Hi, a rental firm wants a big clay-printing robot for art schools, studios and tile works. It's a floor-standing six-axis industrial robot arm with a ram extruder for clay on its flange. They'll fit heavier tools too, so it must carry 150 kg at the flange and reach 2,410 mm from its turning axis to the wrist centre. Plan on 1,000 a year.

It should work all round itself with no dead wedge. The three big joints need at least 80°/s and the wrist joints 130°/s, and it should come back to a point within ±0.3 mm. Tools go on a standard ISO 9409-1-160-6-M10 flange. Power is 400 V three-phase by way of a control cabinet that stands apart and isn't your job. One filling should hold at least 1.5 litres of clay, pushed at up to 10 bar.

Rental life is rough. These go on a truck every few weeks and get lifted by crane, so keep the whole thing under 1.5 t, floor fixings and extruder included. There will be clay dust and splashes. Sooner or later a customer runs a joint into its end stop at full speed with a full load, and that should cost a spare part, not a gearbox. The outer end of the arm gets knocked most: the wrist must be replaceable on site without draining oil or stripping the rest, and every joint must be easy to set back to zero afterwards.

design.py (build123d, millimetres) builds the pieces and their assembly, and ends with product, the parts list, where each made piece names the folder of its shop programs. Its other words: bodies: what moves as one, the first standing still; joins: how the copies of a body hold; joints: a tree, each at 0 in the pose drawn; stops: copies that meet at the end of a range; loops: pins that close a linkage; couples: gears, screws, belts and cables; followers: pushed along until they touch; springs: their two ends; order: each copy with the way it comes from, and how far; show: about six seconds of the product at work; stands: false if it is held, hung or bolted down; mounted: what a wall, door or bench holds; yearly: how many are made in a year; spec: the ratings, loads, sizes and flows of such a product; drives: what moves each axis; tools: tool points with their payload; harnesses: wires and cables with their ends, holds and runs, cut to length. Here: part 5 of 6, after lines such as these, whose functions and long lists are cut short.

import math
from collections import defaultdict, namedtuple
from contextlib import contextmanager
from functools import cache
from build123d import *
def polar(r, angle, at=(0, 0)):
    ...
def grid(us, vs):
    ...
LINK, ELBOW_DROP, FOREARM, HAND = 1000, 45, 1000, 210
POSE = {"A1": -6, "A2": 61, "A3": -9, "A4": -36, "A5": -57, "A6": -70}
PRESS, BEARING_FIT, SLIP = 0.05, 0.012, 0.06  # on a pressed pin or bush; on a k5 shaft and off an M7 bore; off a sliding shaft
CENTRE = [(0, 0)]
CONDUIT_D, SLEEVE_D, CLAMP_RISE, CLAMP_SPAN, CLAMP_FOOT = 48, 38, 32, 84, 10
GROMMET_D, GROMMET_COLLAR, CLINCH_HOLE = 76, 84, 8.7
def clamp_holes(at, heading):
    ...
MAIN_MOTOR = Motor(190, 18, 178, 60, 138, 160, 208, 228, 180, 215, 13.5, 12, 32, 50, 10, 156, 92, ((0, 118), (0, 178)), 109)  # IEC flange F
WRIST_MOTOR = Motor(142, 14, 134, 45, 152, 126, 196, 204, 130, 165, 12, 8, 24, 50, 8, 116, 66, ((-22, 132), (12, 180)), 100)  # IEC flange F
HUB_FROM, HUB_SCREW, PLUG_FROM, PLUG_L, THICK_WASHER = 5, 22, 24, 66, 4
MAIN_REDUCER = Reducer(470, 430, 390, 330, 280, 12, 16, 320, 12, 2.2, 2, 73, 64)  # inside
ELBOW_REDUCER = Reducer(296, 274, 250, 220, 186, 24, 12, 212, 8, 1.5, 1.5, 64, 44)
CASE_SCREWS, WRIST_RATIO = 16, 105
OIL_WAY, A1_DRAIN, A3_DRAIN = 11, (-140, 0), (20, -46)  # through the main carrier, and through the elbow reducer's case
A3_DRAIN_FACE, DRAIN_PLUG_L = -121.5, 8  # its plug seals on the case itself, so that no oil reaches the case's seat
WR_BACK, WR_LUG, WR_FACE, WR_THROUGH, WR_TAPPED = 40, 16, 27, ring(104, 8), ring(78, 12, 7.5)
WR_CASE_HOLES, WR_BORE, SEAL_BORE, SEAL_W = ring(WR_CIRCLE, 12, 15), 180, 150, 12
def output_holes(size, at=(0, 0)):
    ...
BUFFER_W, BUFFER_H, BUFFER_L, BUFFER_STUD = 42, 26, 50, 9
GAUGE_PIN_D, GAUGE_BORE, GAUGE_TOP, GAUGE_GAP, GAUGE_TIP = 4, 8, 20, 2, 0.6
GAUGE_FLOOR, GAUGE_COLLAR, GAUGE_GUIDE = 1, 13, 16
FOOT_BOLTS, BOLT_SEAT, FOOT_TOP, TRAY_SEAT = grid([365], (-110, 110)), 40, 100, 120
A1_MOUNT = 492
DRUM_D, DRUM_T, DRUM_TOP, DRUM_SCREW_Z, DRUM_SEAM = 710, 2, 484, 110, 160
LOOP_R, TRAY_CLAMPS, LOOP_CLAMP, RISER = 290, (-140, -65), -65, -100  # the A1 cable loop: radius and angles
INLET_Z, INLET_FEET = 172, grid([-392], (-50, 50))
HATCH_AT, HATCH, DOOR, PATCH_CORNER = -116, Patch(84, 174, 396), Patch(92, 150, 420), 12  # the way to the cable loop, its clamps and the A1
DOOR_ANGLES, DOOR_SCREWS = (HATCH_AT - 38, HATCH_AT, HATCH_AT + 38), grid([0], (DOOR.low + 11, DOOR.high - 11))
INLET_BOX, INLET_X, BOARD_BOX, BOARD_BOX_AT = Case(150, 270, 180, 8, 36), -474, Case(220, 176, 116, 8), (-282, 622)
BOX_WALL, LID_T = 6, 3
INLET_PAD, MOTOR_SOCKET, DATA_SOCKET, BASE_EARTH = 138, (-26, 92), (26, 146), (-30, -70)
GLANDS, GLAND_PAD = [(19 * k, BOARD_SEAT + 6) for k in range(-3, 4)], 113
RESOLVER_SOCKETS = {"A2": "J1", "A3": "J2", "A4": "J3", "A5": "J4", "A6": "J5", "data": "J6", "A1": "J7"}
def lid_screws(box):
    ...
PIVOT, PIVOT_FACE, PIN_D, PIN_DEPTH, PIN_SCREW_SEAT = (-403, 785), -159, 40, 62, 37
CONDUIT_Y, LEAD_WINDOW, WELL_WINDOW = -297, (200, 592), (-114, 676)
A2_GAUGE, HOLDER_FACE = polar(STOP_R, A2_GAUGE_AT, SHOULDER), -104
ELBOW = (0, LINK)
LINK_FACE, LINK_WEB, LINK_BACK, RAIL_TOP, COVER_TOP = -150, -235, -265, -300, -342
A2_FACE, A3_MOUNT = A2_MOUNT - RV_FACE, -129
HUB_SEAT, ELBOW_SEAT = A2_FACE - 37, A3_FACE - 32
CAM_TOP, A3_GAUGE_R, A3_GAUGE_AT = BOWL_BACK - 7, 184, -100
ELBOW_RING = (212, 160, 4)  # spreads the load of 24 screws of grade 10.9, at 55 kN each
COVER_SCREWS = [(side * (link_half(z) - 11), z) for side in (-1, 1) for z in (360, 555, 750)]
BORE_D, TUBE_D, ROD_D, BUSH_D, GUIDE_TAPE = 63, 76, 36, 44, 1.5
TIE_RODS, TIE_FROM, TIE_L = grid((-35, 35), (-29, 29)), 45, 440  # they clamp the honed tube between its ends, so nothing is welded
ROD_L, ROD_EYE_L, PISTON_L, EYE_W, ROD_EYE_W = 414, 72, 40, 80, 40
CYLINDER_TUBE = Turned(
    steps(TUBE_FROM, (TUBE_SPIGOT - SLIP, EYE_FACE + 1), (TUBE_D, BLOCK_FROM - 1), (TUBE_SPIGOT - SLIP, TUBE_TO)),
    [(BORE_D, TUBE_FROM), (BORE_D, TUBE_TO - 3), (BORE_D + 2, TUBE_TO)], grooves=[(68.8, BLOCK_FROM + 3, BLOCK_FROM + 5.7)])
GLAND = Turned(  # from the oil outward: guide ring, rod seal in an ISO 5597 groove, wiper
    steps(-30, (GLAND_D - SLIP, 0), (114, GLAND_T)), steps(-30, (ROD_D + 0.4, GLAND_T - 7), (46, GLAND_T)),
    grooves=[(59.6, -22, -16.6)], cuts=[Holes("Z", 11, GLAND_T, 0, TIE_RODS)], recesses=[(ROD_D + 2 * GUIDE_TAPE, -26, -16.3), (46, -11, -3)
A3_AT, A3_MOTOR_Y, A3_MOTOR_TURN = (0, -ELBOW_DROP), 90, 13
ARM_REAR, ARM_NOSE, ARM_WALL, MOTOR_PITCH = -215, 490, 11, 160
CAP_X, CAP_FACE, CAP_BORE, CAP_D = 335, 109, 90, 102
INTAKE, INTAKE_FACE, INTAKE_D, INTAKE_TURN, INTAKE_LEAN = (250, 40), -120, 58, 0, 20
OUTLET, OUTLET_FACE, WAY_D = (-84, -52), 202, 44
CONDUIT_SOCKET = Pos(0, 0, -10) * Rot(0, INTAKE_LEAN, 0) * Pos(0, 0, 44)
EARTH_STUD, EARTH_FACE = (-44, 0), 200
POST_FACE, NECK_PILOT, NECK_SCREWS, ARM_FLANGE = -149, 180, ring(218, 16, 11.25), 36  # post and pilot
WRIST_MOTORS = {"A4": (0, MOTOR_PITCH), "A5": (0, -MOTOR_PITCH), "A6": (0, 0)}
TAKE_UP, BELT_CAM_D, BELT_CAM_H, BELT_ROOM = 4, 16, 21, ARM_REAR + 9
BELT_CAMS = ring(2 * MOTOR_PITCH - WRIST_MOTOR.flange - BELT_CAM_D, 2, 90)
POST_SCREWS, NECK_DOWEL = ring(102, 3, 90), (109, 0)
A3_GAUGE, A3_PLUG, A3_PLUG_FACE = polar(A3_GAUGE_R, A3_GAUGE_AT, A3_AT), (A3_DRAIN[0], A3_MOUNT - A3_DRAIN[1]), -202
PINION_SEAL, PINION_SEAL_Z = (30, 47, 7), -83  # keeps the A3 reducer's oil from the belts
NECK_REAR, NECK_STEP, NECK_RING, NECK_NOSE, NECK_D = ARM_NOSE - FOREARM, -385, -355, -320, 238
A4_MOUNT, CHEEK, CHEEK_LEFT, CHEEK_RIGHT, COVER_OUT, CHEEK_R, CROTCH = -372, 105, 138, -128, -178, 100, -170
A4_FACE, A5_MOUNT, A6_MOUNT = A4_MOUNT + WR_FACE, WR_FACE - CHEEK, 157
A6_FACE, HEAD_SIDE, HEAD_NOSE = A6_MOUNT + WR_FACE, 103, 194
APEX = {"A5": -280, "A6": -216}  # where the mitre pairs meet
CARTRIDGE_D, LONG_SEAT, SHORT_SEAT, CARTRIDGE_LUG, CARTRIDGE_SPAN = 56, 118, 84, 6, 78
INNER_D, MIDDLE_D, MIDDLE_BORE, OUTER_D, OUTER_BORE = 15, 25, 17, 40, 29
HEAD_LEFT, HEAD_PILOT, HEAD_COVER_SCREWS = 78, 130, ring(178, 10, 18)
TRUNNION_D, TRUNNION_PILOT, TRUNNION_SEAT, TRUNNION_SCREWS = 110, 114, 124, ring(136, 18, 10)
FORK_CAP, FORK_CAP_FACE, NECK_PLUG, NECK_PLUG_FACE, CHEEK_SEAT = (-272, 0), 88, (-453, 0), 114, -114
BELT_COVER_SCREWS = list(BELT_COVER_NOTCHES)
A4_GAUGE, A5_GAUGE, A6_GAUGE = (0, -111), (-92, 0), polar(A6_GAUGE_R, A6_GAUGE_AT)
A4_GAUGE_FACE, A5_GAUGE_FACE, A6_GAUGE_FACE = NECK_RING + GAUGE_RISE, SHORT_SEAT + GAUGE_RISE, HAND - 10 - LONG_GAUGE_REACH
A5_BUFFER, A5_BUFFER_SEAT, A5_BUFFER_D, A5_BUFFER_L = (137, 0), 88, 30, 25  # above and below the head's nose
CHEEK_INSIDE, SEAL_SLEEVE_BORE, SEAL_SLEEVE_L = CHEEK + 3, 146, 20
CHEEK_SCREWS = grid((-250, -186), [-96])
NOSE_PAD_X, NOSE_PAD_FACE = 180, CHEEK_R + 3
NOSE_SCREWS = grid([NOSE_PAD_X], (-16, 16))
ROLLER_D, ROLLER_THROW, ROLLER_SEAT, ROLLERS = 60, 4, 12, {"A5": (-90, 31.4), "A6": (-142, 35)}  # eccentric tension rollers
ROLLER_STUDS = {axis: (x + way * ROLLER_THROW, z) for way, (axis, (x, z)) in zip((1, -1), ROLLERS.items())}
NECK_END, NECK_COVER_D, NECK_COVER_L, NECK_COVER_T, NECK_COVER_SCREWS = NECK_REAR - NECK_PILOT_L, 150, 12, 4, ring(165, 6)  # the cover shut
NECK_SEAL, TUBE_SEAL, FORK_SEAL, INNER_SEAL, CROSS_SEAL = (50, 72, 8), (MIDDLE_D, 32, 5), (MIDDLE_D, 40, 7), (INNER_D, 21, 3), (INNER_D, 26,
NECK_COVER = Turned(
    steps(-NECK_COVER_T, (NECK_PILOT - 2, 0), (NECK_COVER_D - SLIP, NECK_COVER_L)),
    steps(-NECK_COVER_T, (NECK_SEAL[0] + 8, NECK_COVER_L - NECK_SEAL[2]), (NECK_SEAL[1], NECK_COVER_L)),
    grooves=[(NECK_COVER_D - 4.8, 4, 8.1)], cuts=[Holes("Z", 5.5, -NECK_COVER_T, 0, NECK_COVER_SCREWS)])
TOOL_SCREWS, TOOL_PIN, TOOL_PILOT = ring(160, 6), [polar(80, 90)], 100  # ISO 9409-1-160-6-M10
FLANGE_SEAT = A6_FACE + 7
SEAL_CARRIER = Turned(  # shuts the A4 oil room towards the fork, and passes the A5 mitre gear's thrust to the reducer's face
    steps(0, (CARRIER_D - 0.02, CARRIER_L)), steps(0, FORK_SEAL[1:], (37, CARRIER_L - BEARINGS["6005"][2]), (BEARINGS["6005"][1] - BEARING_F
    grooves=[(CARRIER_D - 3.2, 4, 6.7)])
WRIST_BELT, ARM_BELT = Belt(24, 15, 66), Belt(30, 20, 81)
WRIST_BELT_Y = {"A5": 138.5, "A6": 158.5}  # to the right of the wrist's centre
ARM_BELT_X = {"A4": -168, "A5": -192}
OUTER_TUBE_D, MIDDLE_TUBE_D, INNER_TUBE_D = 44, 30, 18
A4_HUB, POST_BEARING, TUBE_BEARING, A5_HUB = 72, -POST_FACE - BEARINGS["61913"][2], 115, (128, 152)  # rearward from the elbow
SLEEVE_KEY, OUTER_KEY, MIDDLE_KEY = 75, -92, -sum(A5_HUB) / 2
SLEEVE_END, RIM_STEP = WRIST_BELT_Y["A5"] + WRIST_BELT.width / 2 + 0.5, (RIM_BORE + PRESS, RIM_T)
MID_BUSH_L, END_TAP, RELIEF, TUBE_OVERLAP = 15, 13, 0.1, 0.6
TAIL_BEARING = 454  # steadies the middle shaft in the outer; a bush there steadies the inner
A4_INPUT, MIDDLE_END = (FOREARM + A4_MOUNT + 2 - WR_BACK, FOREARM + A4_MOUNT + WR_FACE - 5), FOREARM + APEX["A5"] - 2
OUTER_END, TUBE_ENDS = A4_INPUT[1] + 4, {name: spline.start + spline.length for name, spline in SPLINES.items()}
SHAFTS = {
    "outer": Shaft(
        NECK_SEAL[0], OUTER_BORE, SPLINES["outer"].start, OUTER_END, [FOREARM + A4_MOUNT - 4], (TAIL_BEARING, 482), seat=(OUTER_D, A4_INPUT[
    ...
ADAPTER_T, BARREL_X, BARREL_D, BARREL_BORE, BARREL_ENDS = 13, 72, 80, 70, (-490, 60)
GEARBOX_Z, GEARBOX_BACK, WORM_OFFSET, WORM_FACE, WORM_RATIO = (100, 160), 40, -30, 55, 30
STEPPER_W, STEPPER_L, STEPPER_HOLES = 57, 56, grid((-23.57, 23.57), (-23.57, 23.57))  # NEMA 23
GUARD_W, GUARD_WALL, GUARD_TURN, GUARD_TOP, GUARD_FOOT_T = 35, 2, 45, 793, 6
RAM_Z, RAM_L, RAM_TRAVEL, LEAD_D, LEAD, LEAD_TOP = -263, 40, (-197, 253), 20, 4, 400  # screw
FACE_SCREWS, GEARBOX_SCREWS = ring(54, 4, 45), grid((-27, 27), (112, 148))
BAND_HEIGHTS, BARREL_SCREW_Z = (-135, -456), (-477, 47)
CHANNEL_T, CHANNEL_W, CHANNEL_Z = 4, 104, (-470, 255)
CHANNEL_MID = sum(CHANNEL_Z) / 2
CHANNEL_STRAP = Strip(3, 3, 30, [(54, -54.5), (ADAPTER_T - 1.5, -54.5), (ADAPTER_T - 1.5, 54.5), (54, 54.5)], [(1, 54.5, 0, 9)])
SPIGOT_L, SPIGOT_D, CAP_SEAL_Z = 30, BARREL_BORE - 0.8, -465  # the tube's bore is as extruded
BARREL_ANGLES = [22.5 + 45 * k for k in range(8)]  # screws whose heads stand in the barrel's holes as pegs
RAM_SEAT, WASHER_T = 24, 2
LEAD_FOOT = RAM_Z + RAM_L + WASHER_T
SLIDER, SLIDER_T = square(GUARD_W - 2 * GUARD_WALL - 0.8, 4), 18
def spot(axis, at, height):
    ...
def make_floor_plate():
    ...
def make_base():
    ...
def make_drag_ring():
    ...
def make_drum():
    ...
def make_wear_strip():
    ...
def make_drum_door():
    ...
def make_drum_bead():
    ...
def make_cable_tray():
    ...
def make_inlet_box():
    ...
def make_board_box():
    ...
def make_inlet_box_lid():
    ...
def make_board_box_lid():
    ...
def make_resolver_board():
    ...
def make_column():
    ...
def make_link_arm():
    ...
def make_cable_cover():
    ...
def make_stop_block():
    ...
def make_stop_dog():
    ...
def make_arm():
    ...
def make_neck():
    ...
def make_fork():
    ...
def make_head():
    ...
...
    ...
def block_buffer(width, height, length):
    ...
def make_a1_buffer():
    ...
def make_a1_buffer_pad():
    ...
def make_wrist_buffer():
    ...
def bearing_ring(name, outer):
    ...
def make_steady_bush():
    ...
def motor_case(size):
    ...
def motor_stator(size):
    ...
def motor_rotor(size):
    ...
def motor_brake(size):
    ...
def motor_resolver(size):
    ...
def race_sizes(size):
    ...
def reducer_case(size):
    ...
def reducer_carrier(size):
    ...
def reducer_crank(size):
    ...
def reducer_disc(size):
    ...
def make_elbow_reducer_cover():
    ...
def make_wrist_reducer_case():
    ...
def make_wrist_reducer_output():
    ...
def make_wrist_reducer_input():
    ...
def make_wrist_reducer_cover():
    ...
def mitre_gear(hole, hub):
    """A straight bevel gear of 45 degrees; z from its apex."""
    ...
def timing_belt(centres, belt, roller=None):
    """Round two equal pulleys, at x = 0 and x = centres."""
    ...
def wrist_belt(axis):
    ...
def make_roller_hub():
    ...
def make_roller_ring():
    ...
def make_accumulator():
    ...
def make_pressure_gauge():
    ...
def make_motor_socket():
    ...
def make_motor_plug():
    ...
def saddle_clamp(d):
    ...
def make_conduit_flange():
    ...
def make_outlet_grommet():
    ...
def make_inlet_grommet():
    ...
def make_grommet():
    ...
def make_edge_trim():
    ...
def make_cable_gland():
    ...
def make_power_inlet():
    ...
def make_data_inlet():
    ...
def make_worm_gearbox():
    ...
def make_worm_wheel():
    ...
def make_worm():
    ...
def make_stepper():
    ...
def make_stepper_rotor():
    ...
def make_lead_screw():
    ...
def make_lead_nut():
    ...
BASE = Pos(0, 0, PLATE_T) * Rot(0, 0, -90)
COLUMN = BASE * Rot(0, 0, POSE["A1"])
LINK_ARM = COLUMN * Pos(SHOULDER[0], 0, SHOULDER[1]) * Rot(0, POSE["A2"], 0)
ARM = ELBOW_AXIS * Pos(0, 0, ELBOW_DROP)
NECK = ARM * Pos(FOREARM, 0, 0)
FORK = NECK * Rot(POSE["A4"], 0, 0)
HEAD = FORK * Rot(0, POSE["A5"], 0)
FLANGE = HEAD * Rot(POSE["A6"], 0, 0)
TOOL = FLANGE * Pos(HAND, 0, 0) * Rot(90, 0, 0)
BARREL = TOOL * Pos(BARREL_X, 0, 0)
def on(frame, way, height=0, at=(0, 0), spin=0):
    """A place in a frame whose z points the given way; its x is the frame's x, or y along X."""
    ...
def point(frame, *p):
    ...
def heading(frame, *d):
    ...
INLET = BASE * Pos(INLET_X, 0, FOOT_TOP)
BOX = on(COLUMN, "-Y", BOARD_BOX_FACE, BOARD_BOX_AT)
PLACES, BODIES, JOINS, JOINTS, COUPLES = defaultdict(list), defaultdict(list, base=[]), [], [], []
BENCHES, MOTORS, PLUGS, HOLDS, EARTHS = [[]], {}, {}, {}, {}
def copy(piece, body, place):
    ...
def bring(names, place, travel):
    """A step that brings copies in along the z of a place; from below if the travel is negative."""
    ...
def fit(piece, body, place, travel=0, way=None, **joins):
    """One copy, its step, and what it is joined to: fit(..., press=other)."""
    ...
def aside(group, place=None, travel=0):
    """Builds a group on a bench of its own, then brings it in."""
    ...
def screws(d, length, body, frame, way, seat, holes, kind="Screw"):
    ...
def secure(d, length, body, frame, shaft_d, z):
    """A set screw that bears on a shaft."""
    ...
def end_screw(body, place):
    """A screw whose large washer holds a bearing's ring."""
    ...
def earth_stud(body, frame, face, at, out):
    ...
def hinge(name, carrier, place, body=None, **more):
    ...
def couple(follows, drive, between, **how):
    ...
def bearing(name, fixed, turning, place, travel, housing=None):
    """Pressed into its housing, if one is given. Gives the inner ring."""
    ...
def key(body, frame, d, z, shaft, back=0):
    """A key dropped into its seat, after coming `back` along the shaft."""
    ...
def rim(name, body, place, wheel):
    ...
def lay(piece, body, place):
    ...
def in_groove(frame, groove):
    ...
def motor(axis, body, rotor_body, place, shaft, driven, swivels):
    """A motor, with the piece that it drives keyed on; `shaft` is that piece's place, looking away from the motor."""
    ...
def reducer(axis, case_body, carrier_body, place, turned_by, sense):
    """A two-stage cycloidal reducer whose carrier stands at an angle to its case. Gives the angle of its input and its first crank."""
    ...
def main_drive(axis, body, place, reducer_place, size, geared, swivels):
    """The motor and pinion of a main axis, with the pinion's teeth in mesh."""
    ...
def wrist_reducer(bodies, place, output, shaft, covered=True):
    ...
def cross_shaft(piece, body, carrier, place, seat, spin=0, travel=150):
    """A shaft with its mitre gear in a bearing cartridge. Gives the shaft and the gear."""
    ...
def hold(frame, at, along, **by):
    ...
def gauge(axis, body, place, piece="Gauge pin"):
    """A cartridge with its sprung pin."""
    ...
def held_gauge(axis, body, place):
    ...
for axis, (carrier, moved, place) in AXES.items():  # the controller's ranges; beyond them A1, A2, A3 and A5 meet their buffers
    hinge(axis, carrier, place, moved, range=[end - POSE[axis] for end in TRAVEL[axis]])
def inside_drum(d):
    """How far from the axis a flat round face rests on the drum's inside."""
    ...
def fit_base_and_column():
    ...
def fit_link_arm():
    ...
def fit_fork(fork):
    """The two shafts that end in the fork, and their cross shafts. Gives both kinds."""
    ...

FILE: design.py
def fit_head():
    """The head, hung in the fork. Gives the A5 pulley, and the shaft that passes through it."""
    bend, left, nose = on(FORK, "-Y"), on(HEAD, "+Y"), on(HEAD, "+X")
    with aside("head", on(FORK, "+X"), 250):
        head = fit("Head", "head", HEAD)
        phase = 90 + POSE["A5"]  # a gap of this gear faces a tooth of the other
        shaft, driven = cross_shaft("A6 input shaft", "A6 input", "head", nose, SHORT_SEAT, phase, 200)
        key("A6 input", nose * Rot(0, 0, phase), OUTER_D, 150, shaft, -80)
        mount = Pos(0, 0, A6_MOUNT)
        sixth = wrist_reducer(("head", "flange", "A6 input"), nose * mount, on(FLANGE, "+X", A6_MOUNT), nose * mount * Rot(0, 0, phase))
        JOINS.append([shaft, sixth[2], "press"])  # a keyed transition fit
        fit("Shaft seal", "head", nose * Pos(0, 0, HEAD_NOSE - SEAL_W), 30, press=head)
        with aside("tool flange", on(FLANGE, "+X"), 40):
            flange = fit("Tool flange", "flange", on(FLANGE, "+X"))
            fit("Dowel", "flange", on(FLANGE, "+X", HAND - 9, TOOL_PIN[0]), 30, press=flange)
        screws(10, 25, "flange", FLANGE, "+X", FLANGE_SEAT, WR_TAPPED)
        fifth = wrist_reducer(("head", "fork", "A5 input"), on(HEAD, "-Y", A5_MOUNT), on(FORK, "-Y", A5_MOUNT), on(FORK, "-Y", A5_MOUNT))
        cover = fit("Head cover", "head", left, 30)
        screws(8, 22, "head", HEAD, "+Y", SHORT_SEAT, HEAD_COVER_SCREWS)
        bearing("61822", "head", "fork", left * Pos(0, 0, HEAD_SIDE - 16), 30, cover)
        fit("Gauge notch", "head", on(HEAD, "+Y", SHORT_SEAT, A5_GAUGE), 30, press=cover)
        for way, side in (("+Z", 1), ("-Z", -1)):
            fit("Oil plug", "head", on(HEAD, way, side * (CHEEK_R - 6)), 30)
            fit("Wrist buffer", "head", on(HEAD, way, side * A5_BUFFER_SEAT, A5_BUFFER), 30)
        screws(5, 6, "head", HEAD, "+Y", NOSE_PAD_FACE, NOSE_SCREWS)
        gauge("A6", "head", on(HEAD, "-X", A6_GAUGE_FACE, A6_GAUGE), "Long gauge pin")
    fit("Centring ring", "fork", bend, 40)
    screws(10, 30, "fork", FORK, "-Y", CHEEK_SEAT - THICK_WASHER, WR_TAPPED)
    with aside("A5 sleeve", bend, 110):
        sleeve_pulley = fit("A5 sleeve pulley", "A5 input", bend, press=fifth[2])  # a keyed transition fit
        key("A5 input", bend, OUTER_D, SLEEVE_KEY, sleeve_pulley)
        fit("Cross shaft seal", "A5 input", bend * Pos(0, 0, SLEEVE_END - 10 - CROSS_SEAL[2]), 30, press=sleeve_pulley)
        pilot = bearing("6002", "A5 input", "head shaft", bend * Pos(0, 0, SLEEVE_END - 9), 30, sleeve_pulley)
    through, driver = cross_shaft("Head shaft", "head shaft", "head", left, SHORT_SEAT, -POSE["A5"], 330)
    JOINS.append([through, pilot, "press"])
    end_screw("head shaft", left * Pos(0, 0, SHAFTS["head"].end))
    fit("Trunnion", "fork", on(FORK, "+Y"), 70)
    screws(8, 22, "fork", FORK, "+Y", TRUNNION_SEAT + 6, TRUNNION_SCREWS)
    hinge("A6 input", "head", nose * mount)
    hinge("head shaft", "head", left * Pos(0, 0, SHORT_SEAT))
    hinge("A5 input", "fork", on(FORK, "-Y", A5_MOUNT))
    couple("A6 input", "A6", [sixth[2], sixth[1]], ratio=-WRIST_RATIO, unit=True)
    couple("head shaft", "A6 input", [driver, driven], ratio=-1)
    couple("A5 input", "A5", [fifth[2], fifth[3]], ratio=-WRIST_RATIO - 1, unit=True)
    return sleeve_pulley, through


def fit_wrist_belt(axis, stub, body, mate):
    """A cross shaft's pulley, the belt, and the roller that tensions it."""
    side, cross, lift = f"{axis} cross shaft", on(FORK, "-Y", 0, (APEX[axis], 0)), round(WRIST_BELT_Y[axis] - WRIST_BELT_Y["A5"])
    turning, roller = cross * Rot(0, 0, 90), on(FORK, "-Y", CHEEK_RIGHT - lift, ROLLERS[axis], 180 * bool(lift))
    key(side, turning, INNER_D, SHAFTS[f"{axis} cross"].keys[1], stub)
    with aside(f"{axis} cross pulley", turning, 60):
        wheel = fit(f"{axis} cross pulley", side, turning)
        rim(f"{axis} cross", side, turning, wheel)
    secure(4, 6, side, turning, INNER_D, WRIST_BELT_Y[axis])
    band = lay(f"{axis} wrist belt", "fork", cross * Pos(0, 0, WRIST_BELT_Y[axis]))
    if lift:
        fit("Roller spacer", "fork", on(FORK, "-Y", CHEEK_RIGHT, ROLLER_STUDS[axis]), 40)
    parts = [copy("Roller hub", "fork", roller), copy("Roller ring", f"{axis} roller", roller)]
    bring(parts, roller, 40)
    screws(8, 25 + lift, "fork", roller, "+Z", ROLLER_SEAT, [(ROLLER_THROW, 0)])
    hinge(f"{axis} roller", "fork", roller * Pos(0, 0, ROLLER_SEAT))
    couple(side, body, [wheel, mate], belt=band)
    couple(f"{axis} roller", body, [parts[1], mate], belt=band, crossed=True)  # it runs on the belt's back

def fit_wrist():
    """Fork, head and neck: a closed unit with three splined shafts."""
    fork, bend, ahead = fit("Fork", "fork", FORK), on(FORK, "-Y"), on(ARM, "+X")
    shafts, stubs = fit_fork(fork)
    sleeve_pulley, through = fit_head()
    fit_wrist_belt("A5", stubs["A5"], "A5 input", sleeve_pulley)  # it slides on before the A6 pulley shuts the way
    key("head shaft", bend, INNER_D, -SHAFTS["head"].keys[1], through)
    head_pulley = fit("A6 head pulley", "head shaft", bend, 40)
    secure(4, 6, "head shaft", bend, INNER_D, WRIST_BELT_Y["A6"])
    fit_wrist_belt("A6", stubs["A6"], "head shaft", head_pulley)
    fit("Belt cover", "fork", FORK, 60, on(FORK, "-Y"))
    screws(6, 30, "fork", FORK, "-Y", CHEEK_RIGHT - 18, BELT_COVER_SCREWS)
    fit("Fork cap", "fork", on(FORK, "+Y", FORK_CAP_FACE, FORK_CAP), 30, press=fork)
    screws(10, 12, "fork", FORK, "+Z", 76, CHEEK_SCREWS)
    gauge("A5", "fork", on(FORK, "+Y", A5_GAUGE_FACE, A5_GAUGE))
    fit("Seal sleeve", "fork", on(FORK, "-X", NECK_NOSE + 2), 320, glue=fork)  # retaining compound, which seals it too
    mount = on(NECK, "+X", A4_MOUNT)
    with aside("neck", mount, -320):
        neck = fit("Neck", "arm", NECK)
        fourth = wrist_reducer(("arm", "fork", "outer shaft"), mount, on(FORK, "+X", A4_MOUNT), mount, covered=False)  # open to the neck's oil
        fit("Shaft seal", "arm", on(NECK, "+X", NECK_NOSE - 2 - SEAL_W), 30, press=neck)
        for way, side in (("+Z", 1), ("-Z", -1)):
            fit("Oil plug", "arm", on(NECK, way, side * NECK_PLUG_FACE, NECK_PLUG), 30)
        fit("Gauge notch", "arm", on(NECK, "+X", NECK_RING, A4_GAUGE, 90), 50, press=neck)
        fit("Dowel", "arm", on(NECK, "-X", NECK_REAR + 10, NECK_DOWEL), 30, press=neck)
        with aside("outer shaft", mount, -220):
            outer = fit("Outer shaft", "outer shaft", ahead, press=fourth[2])  # a keyed transition fit
            key("outer shaft", ahead, OUTER_D, SHAFTS["outer"].keys[0], outer)
            fit("Tube seal", "outer shaft", on(ARM, "-X", OUTER_END), -20, press=outer)
        fit("Circlip", "outer shaft", on(ARM, "+X", A4_INPUT[1], spin=180), 40)
        screws(10, 180, "arm", NECK, "+X", NECK_RING, NECK_SCREWS)  # captive behind the fork; they slide back flush while the wrist is seated on its pilot
    screws(10, 85, "fork", FORK, "-X", A4_MOUNT - WR_BACK, WR_THROUGH)
    JOINS.append([shafts["middle"], bearing("61805", "outer shaft", "middle shaft", on(ARM, "+X", TAIL_BEARING), -90, outer), "press"])
    fit("Circlip 25", "middle shaft", on(ARM, "-X", TAIL_BEARING), 90)
    back = on(NECK, "+X", NECK_END)
    with aside("neck cover", back, -110):
        cover = fit("Neck cover", "arm", back)
        fit("Neck seal", "arm", on(back, "-Z", NECK_COVER_L), -20, press=cover)
        lay("O-ring 144", "arm", in_groove(back, NECK_COVER.grooves[0]))
    screws(5, 12, "arm", NECK, "-X", NECK_END - NECK_COVER_T, NECK_COVER_SCREWS)
    hinge("outer shaft", "arm", on(ARM, "+X", POST_FACE))
    couple("outer shaft", "A4", [fourth[2], fourth[1]], ratio=-WRIST_RATIO, unit=True)


def fit_drive_tubes():
    """The outer and middle tubes with their pulleys and bearings, pressed together on the bench. Gives the pulleys."""
    ahead, along, rear, rolled = on(ARM, "+X"), on(FORK, "+X", -FOREARM), on(ARM, "-X"), on(FORK, "-X", -FOREARM)
    wheels = {"A4": fit("A4 shaft pulley", "outer shaft", rear)}
    JOINS.append([wheels["A4"], bearing("61913", "arm", "outer shaft", rear * Pos(0, 0, POST_BEARING), -90), "press"])
    fit("Circlip 65", "outer shaft", on(rear, "-Z", POST_BEARING), 80)
    pilot = bearing("6006", "outer shaft", "middle shaft", rear * Pos(0, 0, TUBE_BEARING), 80, wheels["A4"])
    fit("Bore circlip", "outer shaft", rear * Pos(0, 0, A5_HUB[0]), 60)
    with aside("middle tube", along, 100):
        middle = fit("Middle drive tube", "middle shaft", along, press=pilot)
        fit("Pulley circlip", "middle shaft", along * Pos(0, 0, -TUBE_BEARING), -50)
    key("middle shaft", along, MIDDLE_TUBE_D, MIDDLE_KEY, middle, 60)
    wheels["A5"] = fit("A5 shaft pulley", "middle shaft", rolled, 60, press=middle)
    fit("Pulley circlip", "middle shaft", on(rolled, "+Z", A5_HUB[1], spin=180), 60)
    with aside("outer tube", ahead, 560):
        outer = fit("Outer drive tube", "outer shaft", ahead, press=wheels["A4"])
        key("outer shaft", ahead, OUTER_TUBE_D, OUTER_KEY, outer)
    secure(6, 8, "outer shaft", rear, OUTER_TUBE_D, -OUTER_KEY)
    return wheels


def fit_arm():
    """The arm with the wrist and four motors."""
    along = on(FORK, "+X", -FOREARM)
    arm = fit("Arm", "arm", ARM)
    with aside("drive tubes", along, -680):  # through the open seat of the A6 motor
        wheels = fit_drive_tubes()
    for at in POST_SCREWS:
        end_screw("arm", on(ARM, "-X", POST_FACE, at))
    for (axis, body, spin), at in zip((("A4", "outer shaft", 90), ("A5", "middle shaft", -90)), BELT_CAMS):
        # Each belt is hung slack on its shaft pulley. The motor's pulley enters it with its open side, the cam draws it taut, and the motor's screws are tightened.
        band, shaft = lay("Arm belt", "arm", on(ARM, "+X", ARM_BELT_X[axis], spin=spin)), on(ARM, "+X", ARM_REAR, WRIST_MOTORS[axis])
        fit("Belt cam", "arm", on(ARM, "-X", ARM_REAR, at) * Pos(-TAKE_UP / 2, 0), 30)
        screws(6, 30, "arm", ARM, "-X", ARM_REAR - BELT_CAM_H, [at])
        wheel = motor(axis, "arm", f"{axis} rotor", on(ARM, "-X", ARM_REAR, WRIST_MOTORS[axis], -90), shaft, f"{axis} motor pulley", (90, 90))
        hinge(f"{axis} rotor", "arm", shaft)
        couple(f"{axis} rotor", body, [wheel, wheels[axis]], belt=band)
    fit("Inner drive tube", "inner shaft", along, -630)
    motor("A6", "arm", "inner shaft", on(ARM, "-X", ARM_REAR, spin=-90), along * Pos(0, 0, ARM_REAR), "Coupling", (90, 90))
    with aside("wrist", along, 130):
        fit_wrist()
    gauge("A4", "fork", on(FORK, "+X", A4_GAUGE_FACE, A4_GAUGE))
    third = on(ARM, "-Y", A3_MOUNT, A3_AT)
    geared = reducer("A3", "arm", "link arm", third, POSE["A3"], 1)
    main_drive("A3", "arm", on(ARM, "+Y", A3_MOTOR_Y, A3_AT, 180 - A3_MOTOR_TURN), third, ELBOW_REDUCER, geared, (0, 0))
    held_gauge("A3", "arm", on(ARM, "-Y", HOLDER_FACE, A3_GAUGE, A3_GAUGE_AT))
    fit("Drain plug", "arm", on(third, "-Y", A3_DRAIN_FACE, A3_DRAIN), 60)
    fit("Arm cap", "arm", on(ARM, "+Y", CAP_FACE, (CAP_X, 0)), 30, press=arm)
    intake = on(ARM, "-Y", INTAKE_FACE, INTAKE, INTAKE_TURN)
    HOLDS["intake"] = hold(intake * CONDUIT_SOCKET, (0, 0, -9), (0, 0, -1), by=fit("Conduit flange", "arm", intake, 30))
    screws(6, 20, "arm", ARM, "-Y", INTAKE_FACE - CLAMP_FOOT, clamp_holes(INTAKE, INTAKE_TURN))
    earth_stud("arm", ARM, EARTH_FACE, EARTH_STUD, (0, 1))


def fit_extruder():
    out, low, high = on(TOOL, "+X"), *GEARBOX_Z
    stepper, squared = on(BARREL, "+X", WORM_FACE, (WORM_OFFSET, (low + high) / 2)), BARREL * Rot(0, 0, GUARD_TURN)
    fit("Adapter", "flange", on(FLANGE, "+X", HAND), 40)
    screws(10, 25, "flange", FLANGE, "+X", HAND + ADAPTER_T, [p for p in TOOL_SCREWS if abs(p[1]) > 1])
    fit("Channel", "flange", TOOL * Pos(0, 0, CHANNEL_MID), 40, out)
    screws(10, 30, "flange", TOOL, "+X", ADAPTER_T + CHANNEL_T, grid([0], (-80, 80)))
    with aside("extruder", out, 120):
        case, wheel, worm = copy("Worm gearbox", "flange", BARREL), copy("Worm wheel", "ram nut", BARREL), copy("Worm", "stepper rotor", stepper)
        bring([case, wheel, worm], BARREL, 0)
        nut, screw = copy("Lead nut", "ram nut", BARREL * Pos(0, 0, low + 1)), copy("Lead screw", "ram", squared)
        bring([nut, screw], BARREL, -420)
        MOTORS["ram"] = [copy("Stepper", "flange", stepper), copy("Stepper rotor", "stepper rotor", stepper)]
        bring(MOTORS["ram"], stepper, 40)
        JOINS.append([nut, wheel, "press"])
        screws(4, 12, "flange", stepper, "+Z", 5, STEPPER_HOLES)
        fit("Top cap", "flange", BARREL, -350)
        screws(6, 30, "flange", BARREL, "-Z", 80, FACE_SCREWS)
        fit("Slider", "ram", squared * Pos(0, 0, LEAD_TOP - SLIDER_T), 30)
        fit("Cross pin", "ram", on(squared, "+X", -14, (0, LEAD_TOP - SLIDER_T / 2)), 40, press=screw)
        with aside("guard", BARREL, 300):
            foot = fit("Guard foot", "flange", BARREL * Pos(0, 0, high))
            fit("Guard tube", "flange", squared, 20, weld=foot)
        screws(6, 16, "flange", BARREL, "+Z", high + GUARD_FOOT_T, FACE_SCREWS)
        fit("Ram washer", "ram", on(BARREL, "-Z", LEAD_FOOT), 20)
        fit("Ram", "ram", BARREL * Pos(0, 0, RAM_Z), -20)
        fit("Bonded seal M8", "ram", on(BARREL, "-Z", RAM_Z + RAM_SEAT), 40)
        screws(8, 30, "ram", BARREL, "-Z", RAM_Z + RAM_SEAT - 1, CENTRE)
        lay("O-ring 63", "ram", BARREL * Pos(0, 0, RAM_Z + 10.7))
        barrel = fit("Barrel", "flange", BARREL, -350)
        for z in BAND_HEIGHTS:
            fit("Band clamp", "flange", BARREL * Pos(0, 0, z), -380, clamp=barrel)
        with aside("bottom cap", BARREL, -40):
            fit("Bottom cap", "flange", BARREL)
            lay("O-ring 63", "flange", BARREL * Pos(0, 0, CAP_SEAL_Z))
        for angle in BARREL_ANGLES:
            screws(6, 8, "flange", BARREL * Rot(0, 0, angle), "+X", SPIGOT_D / 2, grid([0], BARREL_SCREW_Z))
        fit("Nozzle holder", "flange", BARREL, -25)
        fit("Nozzle", "flange", BARREL, -20)
        fit("Spacer", "flange", on(TOOL, "+X", ADAPTER_T + CHANNEL_T), -20)
    screws(6, 30, "flange", TOOL, "-X", ADAPTER_T, GEARBOX_SCREWS)
    fit("Channel strap", "flange", TOOL * Pos(0, 0, BAND_HEIGHTS[0]), -50, out)
    screws(8, 16, "flange", TOOL, "-X", ADAPTER_T - CHANNEL_STRAP.t, [(0, BAND_HEIGHTS[0])])
    screws(8, 12, "flange", TOOL, "-X", ADAPTER_T, [(0, BAND_HEIGHTS[1])])
    JOINTS.append({"name": "ram", "type": "slide", "on": "flange", "moves": "ram", "at": point(BARREL, 0, 0, RAM_Z), "axis": heading(BARREL, 0, 0, 1), "range": RAM_TRAVEL})
    hinge("ram nut", "flange", BARREL * Pos(0, 0, (low + high) / 2))
    hinge("stepper rotor", "flange", stepper)
    couple("ram nut", "ram", [nut, screw], ratio=-360 / LEAD, unit=True)
    couple("stepper rotor", "ram nut", [worm, wheel], ratio=WORM_RATIO, unit=True)


def fit_plugs_and_covers():
    for name, (body, socket, mate) in PLUGS.items():
        piece, rating = ("Motor plug", {"by": "M23 6", "amps": 28, "mm2": 4}) if name.endswith("power") else ("Resolver plug", {"by": "M23 12"})
        plug = fit(piece, body, socket, 14, on(socket, "+X"))
        PLUGS[name] = {"on": mate, "drawn": plug, **rating, "keyed": "each lead is cut to reach its own motor", "at": point(socket, PLUG_FROM + PLUG_L, 0, 0), "out": heading(socket, 1, 0, 0)}
    # The cable set comes ready-made. Its plugs pass the open holes one by one, and the slit grommets close these afterwards.
    fit("Inlet grommet", "base", on(BASE, "+X", -inside_drum(GROMMET_COLLAR), (0, INLET_Z)), 40, press="Drum-1")
    fit("Outlet grommet", "arm", on(ARM, "+Z", OUTLET_FACE, OUTLET), 30, press="Arm-1")
    fit("Cable cover", "link arm", LINK_ARM, 60, on(LINK_ARM, "-Y"))
    screws(6, 30, "link arm", LINK_ARM, "-Y", RAIL_TOP - 18, COVER_SCREWS)
    fit("Drum door", "base", BASE, 40, on(BASE * Rot(0, 0, HATCH_AT), "+X"))
    for angle in DOOR_ANGLES:
        screws(6, 10, "base", BASE * Rot(0, 0, angle), "+X", DRUM_D / 2 + DRUM_T, DOOR_SCREWS, "Button screw")
    for piece, body, place, box in (("Inlet box lid", "base", INLET, INLET_BOX), ("Board box lid", "column", BOX, BOARD_BOX)):
        fit(piece, body, place * Pos(0, 0, box.depth), 20)
        screws(5, 12, body, place, "+Z", box.depth + LID_T, lid_screws(box))


ANCHORED = fit_base_and_column()
fit_link_arm()
with aside("arm", on(ARM, "+Y"), 150):
    fit_arm()
fit("Elbow ring", "link arm", on(LINK_ARM, "-Y", ELBOW_SEAT, ELBOW), 80)
screws(12, 60, "link arm", LINK_ARM, "-Y", ELBOW_SEAT - ELBOW_RING[2], output_holes(ELBOW_REDUCER, ELBOW))
fit("Oil plug", "link arm", on(LINK_ARM, "-Y", ELBOW_SEAT, ELBOW), 80)
fit_plugs_and_covers()
fit_extruder()


# ================================================================ Wiring
# Supply rails, all from the controller cabinet, which stands apart and holds their fuses:
#   400 V three-phase from its six servo drives, through the power inlet: 13 A to each of A1 to A3 (6 x 4), 6 A to each of A4 to A6 (6 x 1.5).
#   24 V, 1 A for each brake, in its motor's cable. The cabinet's stop button cuts the drives and lets the brakes fall in.
#   24 V, 0.5 A for the resolver board, with two RS-422 pairs, through the data inlet (3 x 2 x 0.25).
#   7 V at 8 kHz from that board to each resolver; its sine, its cosine and the winding's PT1000 come back on pairs of their own (4 x 2 x 0.14).
#   24 V, 2.8 A a phase for the extruder's stepper, from a driver beside the cabinet, by the trailing cable (4 x 0.75).
# Each motor is earthed by its cable; base, column and arm have a stud each. Screens end all round, in the plugs' shells and the box's glands.
CONDUIT, BOARD_LEAD = "conduit 36", 77
EARTH_WIRES = [("power inlet.37", "base earth.1"), ("power inlet.38", "column earth.1"), ("column earth.1", "arm earth.1")]
DATA_NETS = ("+24V", "GND", "TX+", "TX-", "RX+", "RX-")
SIGNAL_COLOURS, POWER_COLOURS = ("white", "brown", "green", "yellow", "grey", "pink", "blue", "red"), ("brown", "black", "green-yellow", "red", "blue", "grey")


def resolver_nets(axis):
    return "EXC_P", "EXC_N", *(f"{signal}{axis[1]}_{side}" for signal in ("SIN", "COS") for side in "PN"), f"TEMP{axis[1]}", "GND"


def signal_cable(start, end, nets, size, amps):
    cores = [[net, str(pin), str(pin), colour, amps] for pin, (net, colour) in enumerate(zip(nets, SIGNAL_COLOURS), 1)]
    return {"kind": f"{len(nets) // 2}x2x{size} screened twisted-pair robot cable", "d": 6.1, "from": start, "to": end, "cores": cores}


def resolver_cable(axis):
    return signal_cable(f"{axis} board", f"{axis} resolver", resolver_nets(axis), 0.14, 0.05)


def motor_cable(axis):
    size, d, amps = (4, 14, 13) if axis < "A4" else (1.5, 10, 6)
    # M23 power insert, 5 + PE: its third place is the leading earth contact, which is bonded to the shell.
    nets = [(f"{axis} U", amps), (f"{axis} V", amps), ("PE", 0), (f"{axis} brake +", 1), (f"{axis} brake -", 1), (f"{axis} W", amps)]
    cores = [[net, str(6 * int(axis[1]) - 6 + pin), str(pin), colour, load] for pin, ((net, load), colour) in enumerate(zip(nets, POWER_COLOURS), 1)]
    return {"kind": f"6x{size} screened robot cable", "d": d, "from": "power inlet", "to": f"{axis} power", "cores": cores}


def led(frame, *points):
    return [point(frame, *p) for p in points]


def tied(*via):
    return {"via": via, "cover": "ties"}


def wire_end(owner, by, frame, at, out, **more):
    return {"on": owner, "by": by, "at": point(frame, *at), "out": heading(frame, *out), **more}


def rolling_loop():
    """Out along the tray, up in a half circle, and back under the column."""
    low, high, bend = TRAY_SEAT + LID_T + CLAMP_RISE, A1_MOUNT - CLAMP_RISE, LOOP_CLAMP + 102
    r, leg = (high - low) / 2, range(LOOP_CLAMP + 25, bend - 10, 25)
    turn = [(bend + math.degrees(u / LOOP_R), low + r + v) for u, v in (polar(r, a) for a in range(-90, 91, 45))]
    return led(BASE, *((*polar(LOOP_R, a), z) for a, z in [*grid(leg, [low]), *turn, *grid(leg[::-1], [high])]))


BOARD_ENDS = {f"{name} board": {"board": "Resolver board-1", "ref": ref, "fitted_in_place": True, "keyed": "each lead is held by the gland in line with its socket"} for name, ref in RESOLVER_SOCKETS.items()}
GLAND_HOLDS = {f"{name} gland": hold(BOX, (GLAND_PAD + 10, *at), (1, 0, 0), by=f"Cable gland-{k}") for k, (name, at) in enumerate(zip(RESOLVER_SOCKETS, GLANDS), 1)}
A1_LEAD = {
    "name": "A1 resolver lead", "after": "Resolver plug-6",
    "ends": {"A1 board": BOARD_ENDS.pop("A1 board"), "A1 resolver": PLUGS.pop("A1 resolver")},
    "holds": {"A1 gland": GLAND_HOLDS.pop("A1 gland")},
    "runs": [["A1 board", BOARD_LEAD, "A1 gland", 575, *led(COLUMN, (-108, -180, 682), (-122, -118, 684), (-165, -10, 745), (-150, 90, 805)), "A1 resolver"]],
    "cables": [resolver_cable("A1")],
}
ROBOT_HARNESS = {
    "name": "Robot", "after": "Resolver plug-6",
    "ends": {
        **PLUGS, **BOARD_ENDS, **EARTHS,
        "power inlet": wire_end("Inlet box-1", "heavy-duty 38", INLET, spot("Y", MOTOR_SOCKET, INLET_PAD - 22), (0, -1, 0), drawn="Power inlet-1", amps=16, mm2=6, fitted_in_place=True),
        "data inlet": wire_end("Inlet box-1", "M23 6", INLET, spot("Y", DATA_SOCKET, INLET_PAD - 20), (0, -1, 0), drawn="Data inlet-1", fitted_in_place=True),
    },
    "holds": {
        **HOLDS, **GLAND_HOLDS,
        "drum": hold(BASE, (-DRUM_D / 2, 0, INLET_Z), (1, -0.2, 0), by="Inlet grommet-1", after="Inlet grommet-1"),
        "riser": hold(COLUMN, (-66, -292, 560), (0.1, 0, 1)),
        "column fork": hold(COLUMN, (105, -295, 612), (1, 0, -0.55)),
        "resolver fan": hold(COLUMN, (-25, -222, 606), (-1, 0.1, -0.1)),
        "shoulder fork": hold(COLUMN, (218, 170, 620), (0.3, 1, 0.2)),
        "outlet": hold(ARM, (*OUTLET, OUTLET_FACE + 2), (0, 0, 1), by="Outlet grommet-1", after="Outlet grommet-1"),
        "upper fork": hold(ARM, (-100, 66, 268), (-0.2, 0.8, -0.55)),
        "lower fork": hold(ARM, (-140, 116, 140), (-0.3, 0.05, -1)),
    },
    "runs": [
        tied("power inlet", 210, *led(BASE, (-458, 30, INLET_Z + 6)), "drum"),
        ["power inlet", 185, "base earth"],
        ["data inlet", 205, *led(BASE, (-440, 35, 215)), "drum"],
        tied("drum", 244, *led(BASE, (-280, -50, 164)), "tray 1"),
        {"via": ["tray 1", 382, *led(BASE, (*polar(LOOP_R, sum(TRAY_CLAMPS) / 2), 155)), "tray 2", 1560, *rolling_loop(), "loop top"], "cover": "sleeve"},
        tied("loop top", 265, *led(COLUMN, (20, -292, 458), (-51, -291, 503)), "riser"),
        tied("riser", 225, *led(COLUMN, (20, -294, 640)), "column fork"),
        ["riser", 245, *led(COLUMN, (-30, -325, 600), (30, -345, 535)), "column earth"],
        ["riser", 700, *led(COLUMN, (-62, -240, 650), (-105, -118, 668), (-165, 10, 715), (-145, 88, 748)), "A1 power"],
        ["riser", 190, *led(COLUMN, (-85, -250, 640)), "data gland", BOARD_LEAD, "data board"],
        tied("column fork", 160, "resolver fan"),
        *(["resolver fan", length, f"{axis} gland", BOARD_LEAD, f"{axis} board"] for axis, length in zip(list(POSE)[1:], (148, 141, 138, 138, 143))),
        tied("column fork", 530, *led(COLUMN, (192, -205, 580), *(spot("Y", LEAD_WINDOW, y) for y in (-110, 10))), "shoulder fork"),
        ["shoulder fork", 225, *led(COLUMN, (275, 245, 680)), "A2 power"],
        ["shoulder fork", 265, *led(COLUMN, (275, 290, 675)), "A2 resolver"],
        tied("column fork", 220, *led(COLUMN, (215, CONDUIT_Y, 555)), "column"),
        {"via": ["column", 786, *led(LINK_ARM, (0, CONDUIT_Y, 0), (-10, CONDUIT_Y, 240)), "link"], "cover": CONDUIT},
        {"via": ["link", 960, *led(LINK_ARM, (-20, CONDUIT_Y, 680), (-30, CONDUIT_Y - 15, 860)), *led(ARM, (110, -360, 30), (250, -290, 70)), "intake"], "cover": CONDUIT},
        tied("intake", 472, *led(ARM, (200, -56, 42), (120, -44, 95), (-10, -48, 118), (-70, -52, 155)), "outlet"),
        tied("outlet", 170, *led(ARM, (-88, 10, 280)), "upper fork"),
        ["outlet", 165, *led(ARM, (-74, -20, 250), (-50, 34, 224)), "arm earth"],
        ["upper fork", 240, *led(ARM, (-175, 102, 160)), "A4 power"],
        ["upper fork", 255, *led(ARM, (-190, 104, 185)), "A4 resolver"],
        tied("upper fork", 150, *led(ARM, (-118, 110, 205)), "lower fork"),
        ["upper fork", 400, *led(ARM, (-135, 140, 205), (-185, 190, 120), (-165, 208, 42)), "A3 power"],
        ["lower fork", 255, *led(ARM, (-180, 200, 50)), "A3 resolver"],
        ["lower fork", 235, *led(ARM, (-185, 104, 5)), "A6 power"],
        ["lower fork", 245, *led(ARM, (-200, 104, 30)), "A6 resolver"],
        ["lower fork", 400, *led(ARM, (-165, 112, -125)), "A5 power"],
        ["lower fork", 400, *led(ARM, (-180, 120, -100)), "A5 resolver"],
    ],
    "wires": [["PE", *ends, "6 mm2 flex green-yellow"] for ends in EARTH_WIRES],
    "cables": [*map(motor_cable, POSE), *map(resolver_cable, list(POSE)[1:]), signal_cable("data inlet", "data board", DATA_NETS, 0.25, 0.5)],
}
STEPPER_LEAD = {
    "name": "Stepper lead",
    "ends": {
        "stepper": wire_end("Stepper-1", "screw", BARREL, (WORM_FACE + 18, WORM_OFFSET, sum(GEARBOX_Z) / 2 + STEPPER_W / 2 + 14), (0, 0, 1), row=heading(BARREL, 0, 1, 0), pitch=5),
        "driver": {"by": "open", "body": "flange", "at": point(TOOL, 30, 400, 40), "out": heading(TOOL, 0, -1, 0.2)},
    },
    "holds": {"channel": hold(TOOL, (34, CHANNEL_W / 2 + 4, 180), (0, 0, -1), by="tape", on="Channel-1")},
    "runs": [["stepper", 210, *led(TOOL, (125, 10, 226), (70, 56, 226)), "channel", 410, *led(TOOL, (32, 110, 108)), "driver"]],
    "cables": [{
        "kind": "4x0.75 white flex cable", "d": 7, "from": "stepper", "to": "driver",
        "cores": [[net, str(pin), str(pin), colour, 2.8] for pin, (net, colour) in enumerate(zip(("A+", "A-", "B+", "B-"), ("black", "green", "red", "blue")), 1)]}],
}
HARNESSES = [ROBOT_HARNESS, A1_LEAD, STEPPER_LEAD]

RING_OF_CLAY = [(4.6, 5.9, -13.5, 2, 8, 2.3), (9.6, 4.7, -10.8, 8.9, 8.4, -2.7), (12.7, -2.1, 5, 15.5, 1, -9.6), (9.3, -7.5, 18.5, 13.4, -7.1, -11.2), (2.3, -6.6, 16.2, 5.5, -7.3, -7.2), (0,) * 6]
CLEAR_OF_THE_WORK = [((0, -19, 0.7, -10.1, 13.9, 15.6), 0.6), ((50, -68, 10, 50, 45, 70), 1.4), ((0, -19, 0.7, -10.1, 13.9, 15.6), 1.3), ((0,) * 6, 0.6)]
SHOW = [
    *({"move": {**dict(zip(POSE, angles)), "ram": -0.5 * k}, "seconds": 0.45, "steady": True} for k, angles in enumerate(RING_OF_CLAY, 1)),
    *({"move": dict(zip(POSE, angles)), "seconds": seconds} for angles, seconds in CLEAR_OF_THE_WORK),
]


# ================================================================ Assembly
def copies(name, piece):
    return [place * piece for place in PLACES[name]]


if __name__ == "__main__":
    assembly = Compound(children=[
        *copies("Floor plate", make_floor_plate()),  # Floor plate
        *copies("Floor anchor", make_floor_anchor()),  # Floor anchor
        *copies("Column", make_column()),  # Column

        *copies("Main reducer case", reducer_case(MAIN_REDUCER)),  # Main reducer case
        *copies("Main reducer carrier", reducer_carrier(MAIN_REDUCER)),  # Main reducer carrier
        *copies("Main reducer seal", lip_seal(MAIN_REDUCER.output, race_sizes(MAIN_REDUCER)[0], 9, 1.6)),  # Main reducer seal
        *copies("Main reducer bearing", plain_ring(*race_sizes(MAIN_REDUCER), 15.9)),  # Main reducer bearing
        *copies("Main reducer crank", reducer_crank(MAIN_REDUCER)),  # Main reducer crank
        *copies("Main reducer disc", reducer_disc(MAIN_REDUCER)),  # Main reducer disc
        *copies("Cable clamp", saddle_clamp(SLEEVE_D)),  # Cable clamp
        *copies("Grommet", make_grommet()),  # Grommet
        *copies("Base", make_base()),  # Base
        *copies("Cable tray", make_cable_tray()),  # Cable tray
        *copies("Clinch nut", make_clinch_nut()),  # Clinch nut
        *copies("Drum", make_drum()),  # Drum
        *copies("Drum bead", make_drum_bead()),  # Drum bead
        *copies("Inlet grommet", make_inlet_grommet()),  # Inlet grommet
        *copies("Wear strip", make_wear_strip()),  # Wear strip
        *copies("Edge trim", make_edge_trim()),  # Edge trim
        *copies("Foot washer", plain_ring(37, 21, 3)),  # Foot washer
        *copies("Foot bolt", make_foot_bolt()),  # Foot bolt
        *copies("Inlet box", make_inlet_box()),  # Inlet box
        *copies("Power inlet", make_power_inlet()),  # Power inlet
        *copies("Data inlet", make_data_inlet()),  # Data inlet
        *copies("Oil plug", make_oil_plug()),  # Oil plug
        *copies("Drain plug", make_drain_plug()),  # Drain plug
        *copies("Main motor case", motor_case(MAIN_MOTOR)),  # Main motor case
        *copies("Main motor stator", motor_stator(MAIN_MOTOR)),  # Main motor stator
        *copies("Main motor brake", motor_brake(MAIN_MOTOR)),  # Main motor brake
        *copies("Main motor resolver", motor_resolver(MAIN_MOTOR)),  # Main motor resolver
        *copies("Main motor bearing", plain_ring(2 * MAIN_MOTOR.shaft, MAIN_MOTOR.shaft + SLIP, 14)),  # Main motor bearing
        *copies("Main motor socket", make_motor_socket()),  # Main motor socket
        *copies("Main motor rotor", motor_rotor(MAIN_MOTOR)),  # Main motor rotor
        *copies("A1 pinion", make_a1_pinion()),  # A1 pinion
        *copies("Set screw M6x8", set_screw(6, 8)),  # Set screw M6x8
        *copies("A2 pinion", make_a2_pinion()),  # A2 pinion
        *copies("Stop block", make_stop_block()),  # Stop block
        *copies("Buffer", block_buffer(BUFFER_W, BUFFER_H, BUFFER_L)),  # Buffer
        *copies("A1 buffer", make_a1_buffer()),  # A1 buffer
        *copies("A1 buffer pad", make_a1_buffer_pad()),  # A1 buffer pad
        *copies("Wrist buffer", make_wrist_buffer()),  # Wrist buffer
        *copies("Stop dog", make_stop_dog()),  # Stop dog
        *copies("Dog dowel", dowel(16, 60)),  # Dog dowel
        *copies("Drag ring", make_drag_ring()),  # Drag ring
        *copies("Gauge cartridge", make_gauge_cartridge()),  # Gauge cartridge
        *copies("Gauge pin", make_gauge_pin()),  # Gauge pin
        *copies("Long gauge pin", make_long_gauge_pin()),  # Long gauge pin
        *copies("Gauge spring", make_gauge_spring()),  # Gauge spring
        *copies("Gauge collar", plain_ring(GAUGE_BORE - 1, GAUGE_PIN_D, GAUGE_GUIDE - GAUGE_COLLAR)),  # Gauge collar
        *copies("Gauge bush", plain_ring(GAUGE_BORE + 0.03, GAUGE_PIN_D, GAUGE_TOP - GAUGE_GUIDE)),  # Gauge bush
        *copies("Gauge notch", make_gauge_notch()),  # Gauge notch
        *copies("Gauge holder", make_gauge_holder()),  # Gauge holder
        *copies("Gauge post", make_gauge_post()),  # Gauge post
        *copies("Conduit clamp", saddle_clamp(CONDUIT_D)),  # Conduit clamp
        *copies("Board box", make_board_box()),  # Board box
        *copies("Resolver board", make_resolver_board()),  # Resolver board
        *copies("Cable gland", make_cable_gland()),  # Cable gland
        *copies("Link arm", make_link_arm()),  # Link arm
        *copies("Elbow ring", make_elbow_ring()),  # Elbow ring
        *copies("Cylinder tube", make_cylinder_tube()),  # Cylinder tube
        *copies("Pivot eye", make_pivot_eye()),  # Pivot eye
        *copies("Port block", make_port_block()),  # Port block
        *copies("Bush", plain_ring(BUSH_D + PRESS, PIN_D, ROD_EYE_W)),  # Bush
        *copies("Gland", make_gland()),  # Gland
        *copies("Rod seal", lip_seal(ROD_D, 46, 7, 0.7)),  # Rod seal
        *copies("Rod wiper", lip_seal(ROD_D, 46, 7, 0.5)),  # Rod wiper
        *copies("Rod guide ring", split_ring(ROD_D + 2 * GUIDE_TAPE, ROD_D, -4.75, 4.75, 2)),  # Rod guide ring
        *copies("Piston guide ring", split_ring(BORE_D - SLIP, BORE_D - 2 * GUIDE_TAPE, -4.75, 4.75, 2)),  # Piston guide ring
        *copies("Piston seal", make_piston_seal()),  # Piston seal
        *copies("Tie rod", dowel(10, TIE_L)),  # Tie rod
        *copies("Tie rod nut", make_tie_rod_nut()),  # Tie rod nut
        *copies("Oil valve", make_oil_valve()),  # Oil valve
        *copies("Breather", make_breather()),  # Breather
        *copies("Piston rod", make_piston_rod()),  # Piston rod
        *copies("O-ring 24", o_ring(24.8, 2)),  # O-ring 24
        *copies("Piston", make_piston()),  # Piston
        *copies("O-ring 59", o_ring(GLAND.grooves[0][0], 4)),  # O-ring 59
        *copies("O-ring 68", o_ring(CYLINDER_TUBE.grooves[0][0], 2)),  # O-ring 68
        *copies("Rod eye", make_rod_eye()),  # Rod eye
        *copies("O-ring 12", o_ring(12, 2)),  # O-ring 12
        *copies("Manifold", make_manifold()),  # Manifold
        *copies("Bonded seal M18", plain_ring(26, 18, 1.5)),  # Bonded seal M18
        *copies("Accumulator", make_accumulator()),  # Accumulator
        *copies("Bonded seal M12", plain_ring(18, 12, 1.5)),  # Bonded seal M12
        *copies("Pressure gauge", make_pressure_gauge()),  # Pressure gauge
        *copies("Guard strap", make_guard_strap()),  # Guard strap
        *copies("Pivot pin", make_pivot_pin()),  # Pivot pin
        *copies("Link pin", make_link_pin()),  # Link pin
        *copies("Circlip", split_ring(48, 37.5, 0, 1.75, 6)),  # Circlip
        *copies("Pulley circlip", split_ring(36, 28.6, 0, 1.5, 4)),  # Pulley circlip
        *copies("Circlip 25", split_ring(30, 23.9, 0, 1.2, 4)),  # Circlip 25
        *copies("Circlip 65", split_ring(74, 62, 0, 2.5, 8)),  # Circlip 65
        *copies("Bore circlip", split_ring(58, 48, 0, 2, 12)),  # Bore circlip
        *copies("Arm", make_arm()),  # Arm
        *copies("Bearing 61913 outer ring", bearing_ring("61913", outer=True)),  # Bearing 61913 outer ring
        *copies("Bearing 61913 inner ring", bearing_ring("61913", outer=False)),  # Bearing 61913 inner ring
        *copies("Bearing 6006 outer ring", bearing_ring("6006", outer=True)),  # Bearing 6006 outer ring
        *copies("Bearing 6006 inner ring", bearing_ring("6006", outer=False)),  # Bearing 6006 inner ring
        *copies("Outer drive tube", make_outer_drive_tube()),  # Outer drive tube
        *copies("Middle drive tube", make_middle_drive_tube()),  # Middle drive tube
        *copies("Inner drive tube", make_inner_drive_tube()),  # Inner drive tube
        *copies("Fork", make_fork()),  # Fork
        *copies("Bearing 6002 outer ring", bearing_ring("6002", outer=True)),  # Bearing 6002 outer ring
        *copies("Bearing 6002 inner ring", bearing_ring("6002", outer=False)),  # Bearing 6002 inner ring
        *copies("Long cartridge", make_long_cartridge()),  # Long cartridge
        *copies("A6 cross shaft", make_a6_cross_shaft()),  # A6 cross shaft
        *copies("Key 5", parallel_key(INNER_D)),  # Key 5
        *copies("Key 8", parallel_key(MIDDLE_D)),  # Key 8
        *copies("Key 12", parallel_key(OUTER_D)),  # Key 12
        *copies("Mitre gear", mitre_gear(INNER_D, 30)),  # Mitre gear
        *copies("Set screw M5x6", set_screw(5, 6)),  # Set screw M5x6
        *copies("Inner shaft", make_inner_shaft()),  # Inner shaft
        *copies("A5 cross shaft", make_a5_cross_shaft()),  # A5 cross shaft
        *copies("Middle shaft", make_middle_shaft()),  # Middle shaft
        *copies("Steady bush", make_steady_bush()),  # Steady bush
        *copies("Mid bush", plain_ring(MIDDLE_BORE - SLIP, INNER_D, MID_BUSH_L)),  # Mid bush
        *copies("Bearing 61805 outer ring", bearing_ring("61805", outer=True)),  # Bearing 61805 outer ring
        *copies("Bearing 61805 inner ring", bearing_ring("61805", outer=False)),  # Bearing 61805 inner ring
        *copies("Hollow mitre gear", mitre_gear(MIDDLE_D, 38)),  # Hollow mitre gear
        *copies("Seal carrier", make_seal_carrier()),  # Seal carrier
        *copies("Fork seal", lip_seal(*FORK_SEAL, 0.4)),  # Fork seal
        *copies("O-ring 58", o_ring(SEAL_CARRIER.grooves[0][0], 2)),  # O-ring 58
        *copies("Inner shaft seal", lip_seal(*INNER_SEAL, 0.3)),  # Inner shaft seal
        *copies("End washer", plain_ring(18, 6.4, 1.6)),  # End washer
        *copies("Small cap", make_small_cap()),  # Small cap
        *copies("Head", make_head()),  # Head
        *copies("Short cartridge", make_short_cartridge()),  # Short cartridge
        *copies("A6 input shaft", make_a6_input_shaft()),  # A6 input shaft
        *copies("Wrist reducer case", make_wrist_reducer_case()),  # Wrist reducer case
        *copies("Wrist reducer output", make_wrist_reducer_output()),  # Wrist reducer output
        *copies("Wrist reducer input", make_wrist_reducer_input()),  # Wrist reducer input
        *copies("Wrist reducer cover", make_wrist_reducer_cover()),  # Wrist reducer cover
        *copies("Shaft seal", lip_seal(SEAL_BORE, WR_BORE, SEAL_W, 0.4)),  # Shaft seal
        *copies("Tool flange", make_tool_flange()),  # Tool flange
        *copies("Head cover", make_head_cover()),  # Head cover
        *copies("Bearing 61822 outer ring", bearing_ring("61822", outer=True)),  # Bearing 61822 outer ring
        *copies("Bearing 61822 inner ring", bearing_ring("61822", outer=False)),  # Bearing 61822 inner ring
        *copies("A5 sleeve pulley", make_a5_sleeve_pulley()),  # A5 sleeve pulley
        *copies("Head shaft", make_head_shaft()),  # Head shaft
        *copies("Trunnion", make_trunnion()),  # Trunnion
        *copies("A6 head pulley", make_a6_head_pulley()),  # A6 head pulley
        *copies("Set screw M4x6", set_screw(4, 6)),  # Set screw M4x6
        *copies("A5 cross pulley", make_a5_cross_pulley()),  # A5 cross pulley
        *copies("Pulley rim", make_pulley_rim()),  # Pulley rim
        *copies("A5 wrist belt", wrist_belt("A5")),  # A5 wrist belt
        *copies("Roller hub", make_roller_hub()),  # Roller hub
        *copies("Roller ring", make_roller_ring()),  # Roller ring
        *copies("A6 cross pulley", make_a6_cross_pulley()),  # A6 cross pulley
        *copies("A6 wrist belt", wrist_belt("A6")),  # A6 wrist belt
        *copies("Roller spacer", plain_ring(20, 8.4, 20)),  # Roller spacer
        *copies("Belt cover", make_belt_cover()),  # Belt cover
        *copies("Fork cap", access_cap(60, 72)),  # Fork cap
        *copies("Neck", make_neck()),  # Neck
        *copies("Neck cover", make_neck_cover()),  # Neck cover
        *copies("Neck seal", lip_seal(*NECK_SEAL, 0.4)),  # Neck seal
        *copies("Tube seal", lip_seal(*TUBE_SEAL, 0.3)),  # Tube seal
        *copies("Cross shaft seal", lip_seal(*CROSS_SEAL, 0.3)),  # Cross shaft seal
        *copies("O-ring 144", o_ring(NECK_COVER.grooves[0][0], 3)),  # O-ring 144
        *copies("Seal sleeve", plain_ring(SEAL_BORE, SEAL_SLEEVE_BORE, SEAL_SLEEVE_L)),  # Seal sleeve
        *copies("Centring ring", make_centring_ring()),  # Centring ring
        *copies("Outer shaft", make_outer_shaft()),  # Outer shaft
        *copies("A4 shaft pulley", make_a4_shaft_pulley()),  # A4 shaft pulley
        *copies("Bearing 6005 outer ring", bearing_ring("6005", outer=True)),  # Bearing 6005 outer ring
        *copies("Bearing 6005 inner ring", bearing_ring("6005", outer=False)),  # Bearing 6005 inner ring
        *copies("A5 shaft pulley", make_a5_shaft_pulley()),  # A5 shaft pulley
        *copies("Arm belt", timing_belt(MOTOR_PITCH, ARM_BELT)),  # Arm belt
        *copies("Wrist motor case", motor_case(WRIST_MOTOR)),  # Wrist motor case
        *copies("Wrist motor stator", motor_stator(WRIST_MOTOR)),  # Wrist motor stator
        *copies("Wrist motor brake", motor_brake(WRIST_MOTOR)),  # Wrist motor brake
        *copies("Wrist motor resolver", motor_resolver(WRIST_MOTOR)),  # Wrist motor resolver
        *copies("Wrist motor bearing", plain_ring(2 * WRIST_MOTOR.shaft, WRIST_MOTOR.shaft + SLIP, 14)),  # Wrist motor bearing
        *copies("Wrist motor socket", make_motor_socket()),  # Wrist motor socket
        *copies("Wrist motor rotor", motor_rotor(WRIST_MOTOR)),  # Wrist motor rotor
        *copies("A4 motor pulley", make_a4_motor_pulley()),  # A4 motor pulley
        *copies("A5 motor pulley", make_a5_motor_pulley()),  # A5 motor pulley
        *copies("Belt cam", make_belt_cam()),  # Belt cam
        *copies("Coupling", make_coupling()),  # Coupling
        *copies("Elbow reducer case", reducer_case(ELBOW_REDUCER)),  # Elbow reducer case
        *copies("Elbow reducer carrier", reducer_carrier(ELBOW_REDUCER)),  # Elbow reducer carrier
        *copies("Elbow reducer seal", lip_seal(ELBOW_REDUCER.output, race_sizes(ELBOW_REDUCER)[0], 9, 1.6)),  # Elbow reducer seal
        *copies("Elbow reducer bearing", plain_ring(*race_sizes(ELBOW_REDUCER), 15.9)),  # Elbow reducer bearing
        *copies("Elbow reducer crank", reducer_crank(ELBOW_REDUCER)),  # Elbow reducer crank
        *copies("Elbow reducer disc", reducer_disc(ELBOW_REDUCER)),  # Elbow reducer disc
        *copies("Elbow reducer cover", make_elbow_reducer_cover()),  # Elbow reducer cover
        *copies("Pinion seal", lip_seal(*PINION_SEAL, 0.4)),  # Pinion seal
        *copies("A3 pinion", make_a3_pinion()),  # A3 pinion
        *copies("Arm cap", access_cap(CAP_BORE, CAP_D)),  # Arm cap
        *copies("Conduit flange", make_conduit_flange()),  # Conduit flange
        *copies("Outlet grommet", make_outlet_grommet()),  # Outlet grommet
        *copies("Motor plug", make_motor_plug()),  # Motor plug
        *copies("Resolver plug", make_motor_plug()),  # Resolver plug
        *copies("Cable cover", make_cable_cover()),  # Cable cover
        *copies("Drum door", make_drum_door()),  # Drum door
        *copies("Button screw M6x10", button_screw(10)),  # Button screw M6x10
        *copies("Inlet box lid", make_inlet_box_lid()),  # Inlet box lid
        *copies("Board box lid", make_board_box_lid()),  # Board box lid
        *copies("Dowel", dowel(10, 20)),  # Dowel
        *copies("Adapter", make_adapter()),  # Adapter
        *copies("Channel", make_channel()),  # Channel
        *copies("Worm gearbox", make_worm_gearbox()),  # Worm gearbox
        *copies("Worm wheel", make_worm_wheel()),  # Worm wheel
        *copies("Worm", make_worm()),  # Worm
        *copies("Lead nut", make_lead_nut()),  # Lead nut
        *copies("Lead screw", make_lead_screw()),  # Lead screw
        *copies("Stepper", make_stepper()),  # Stepper
        *copies("Stepper rotor", make_stepper_rotor()),  # Stepper rotor
        *copies("Top cap", make_top_cap()),  # Top cap
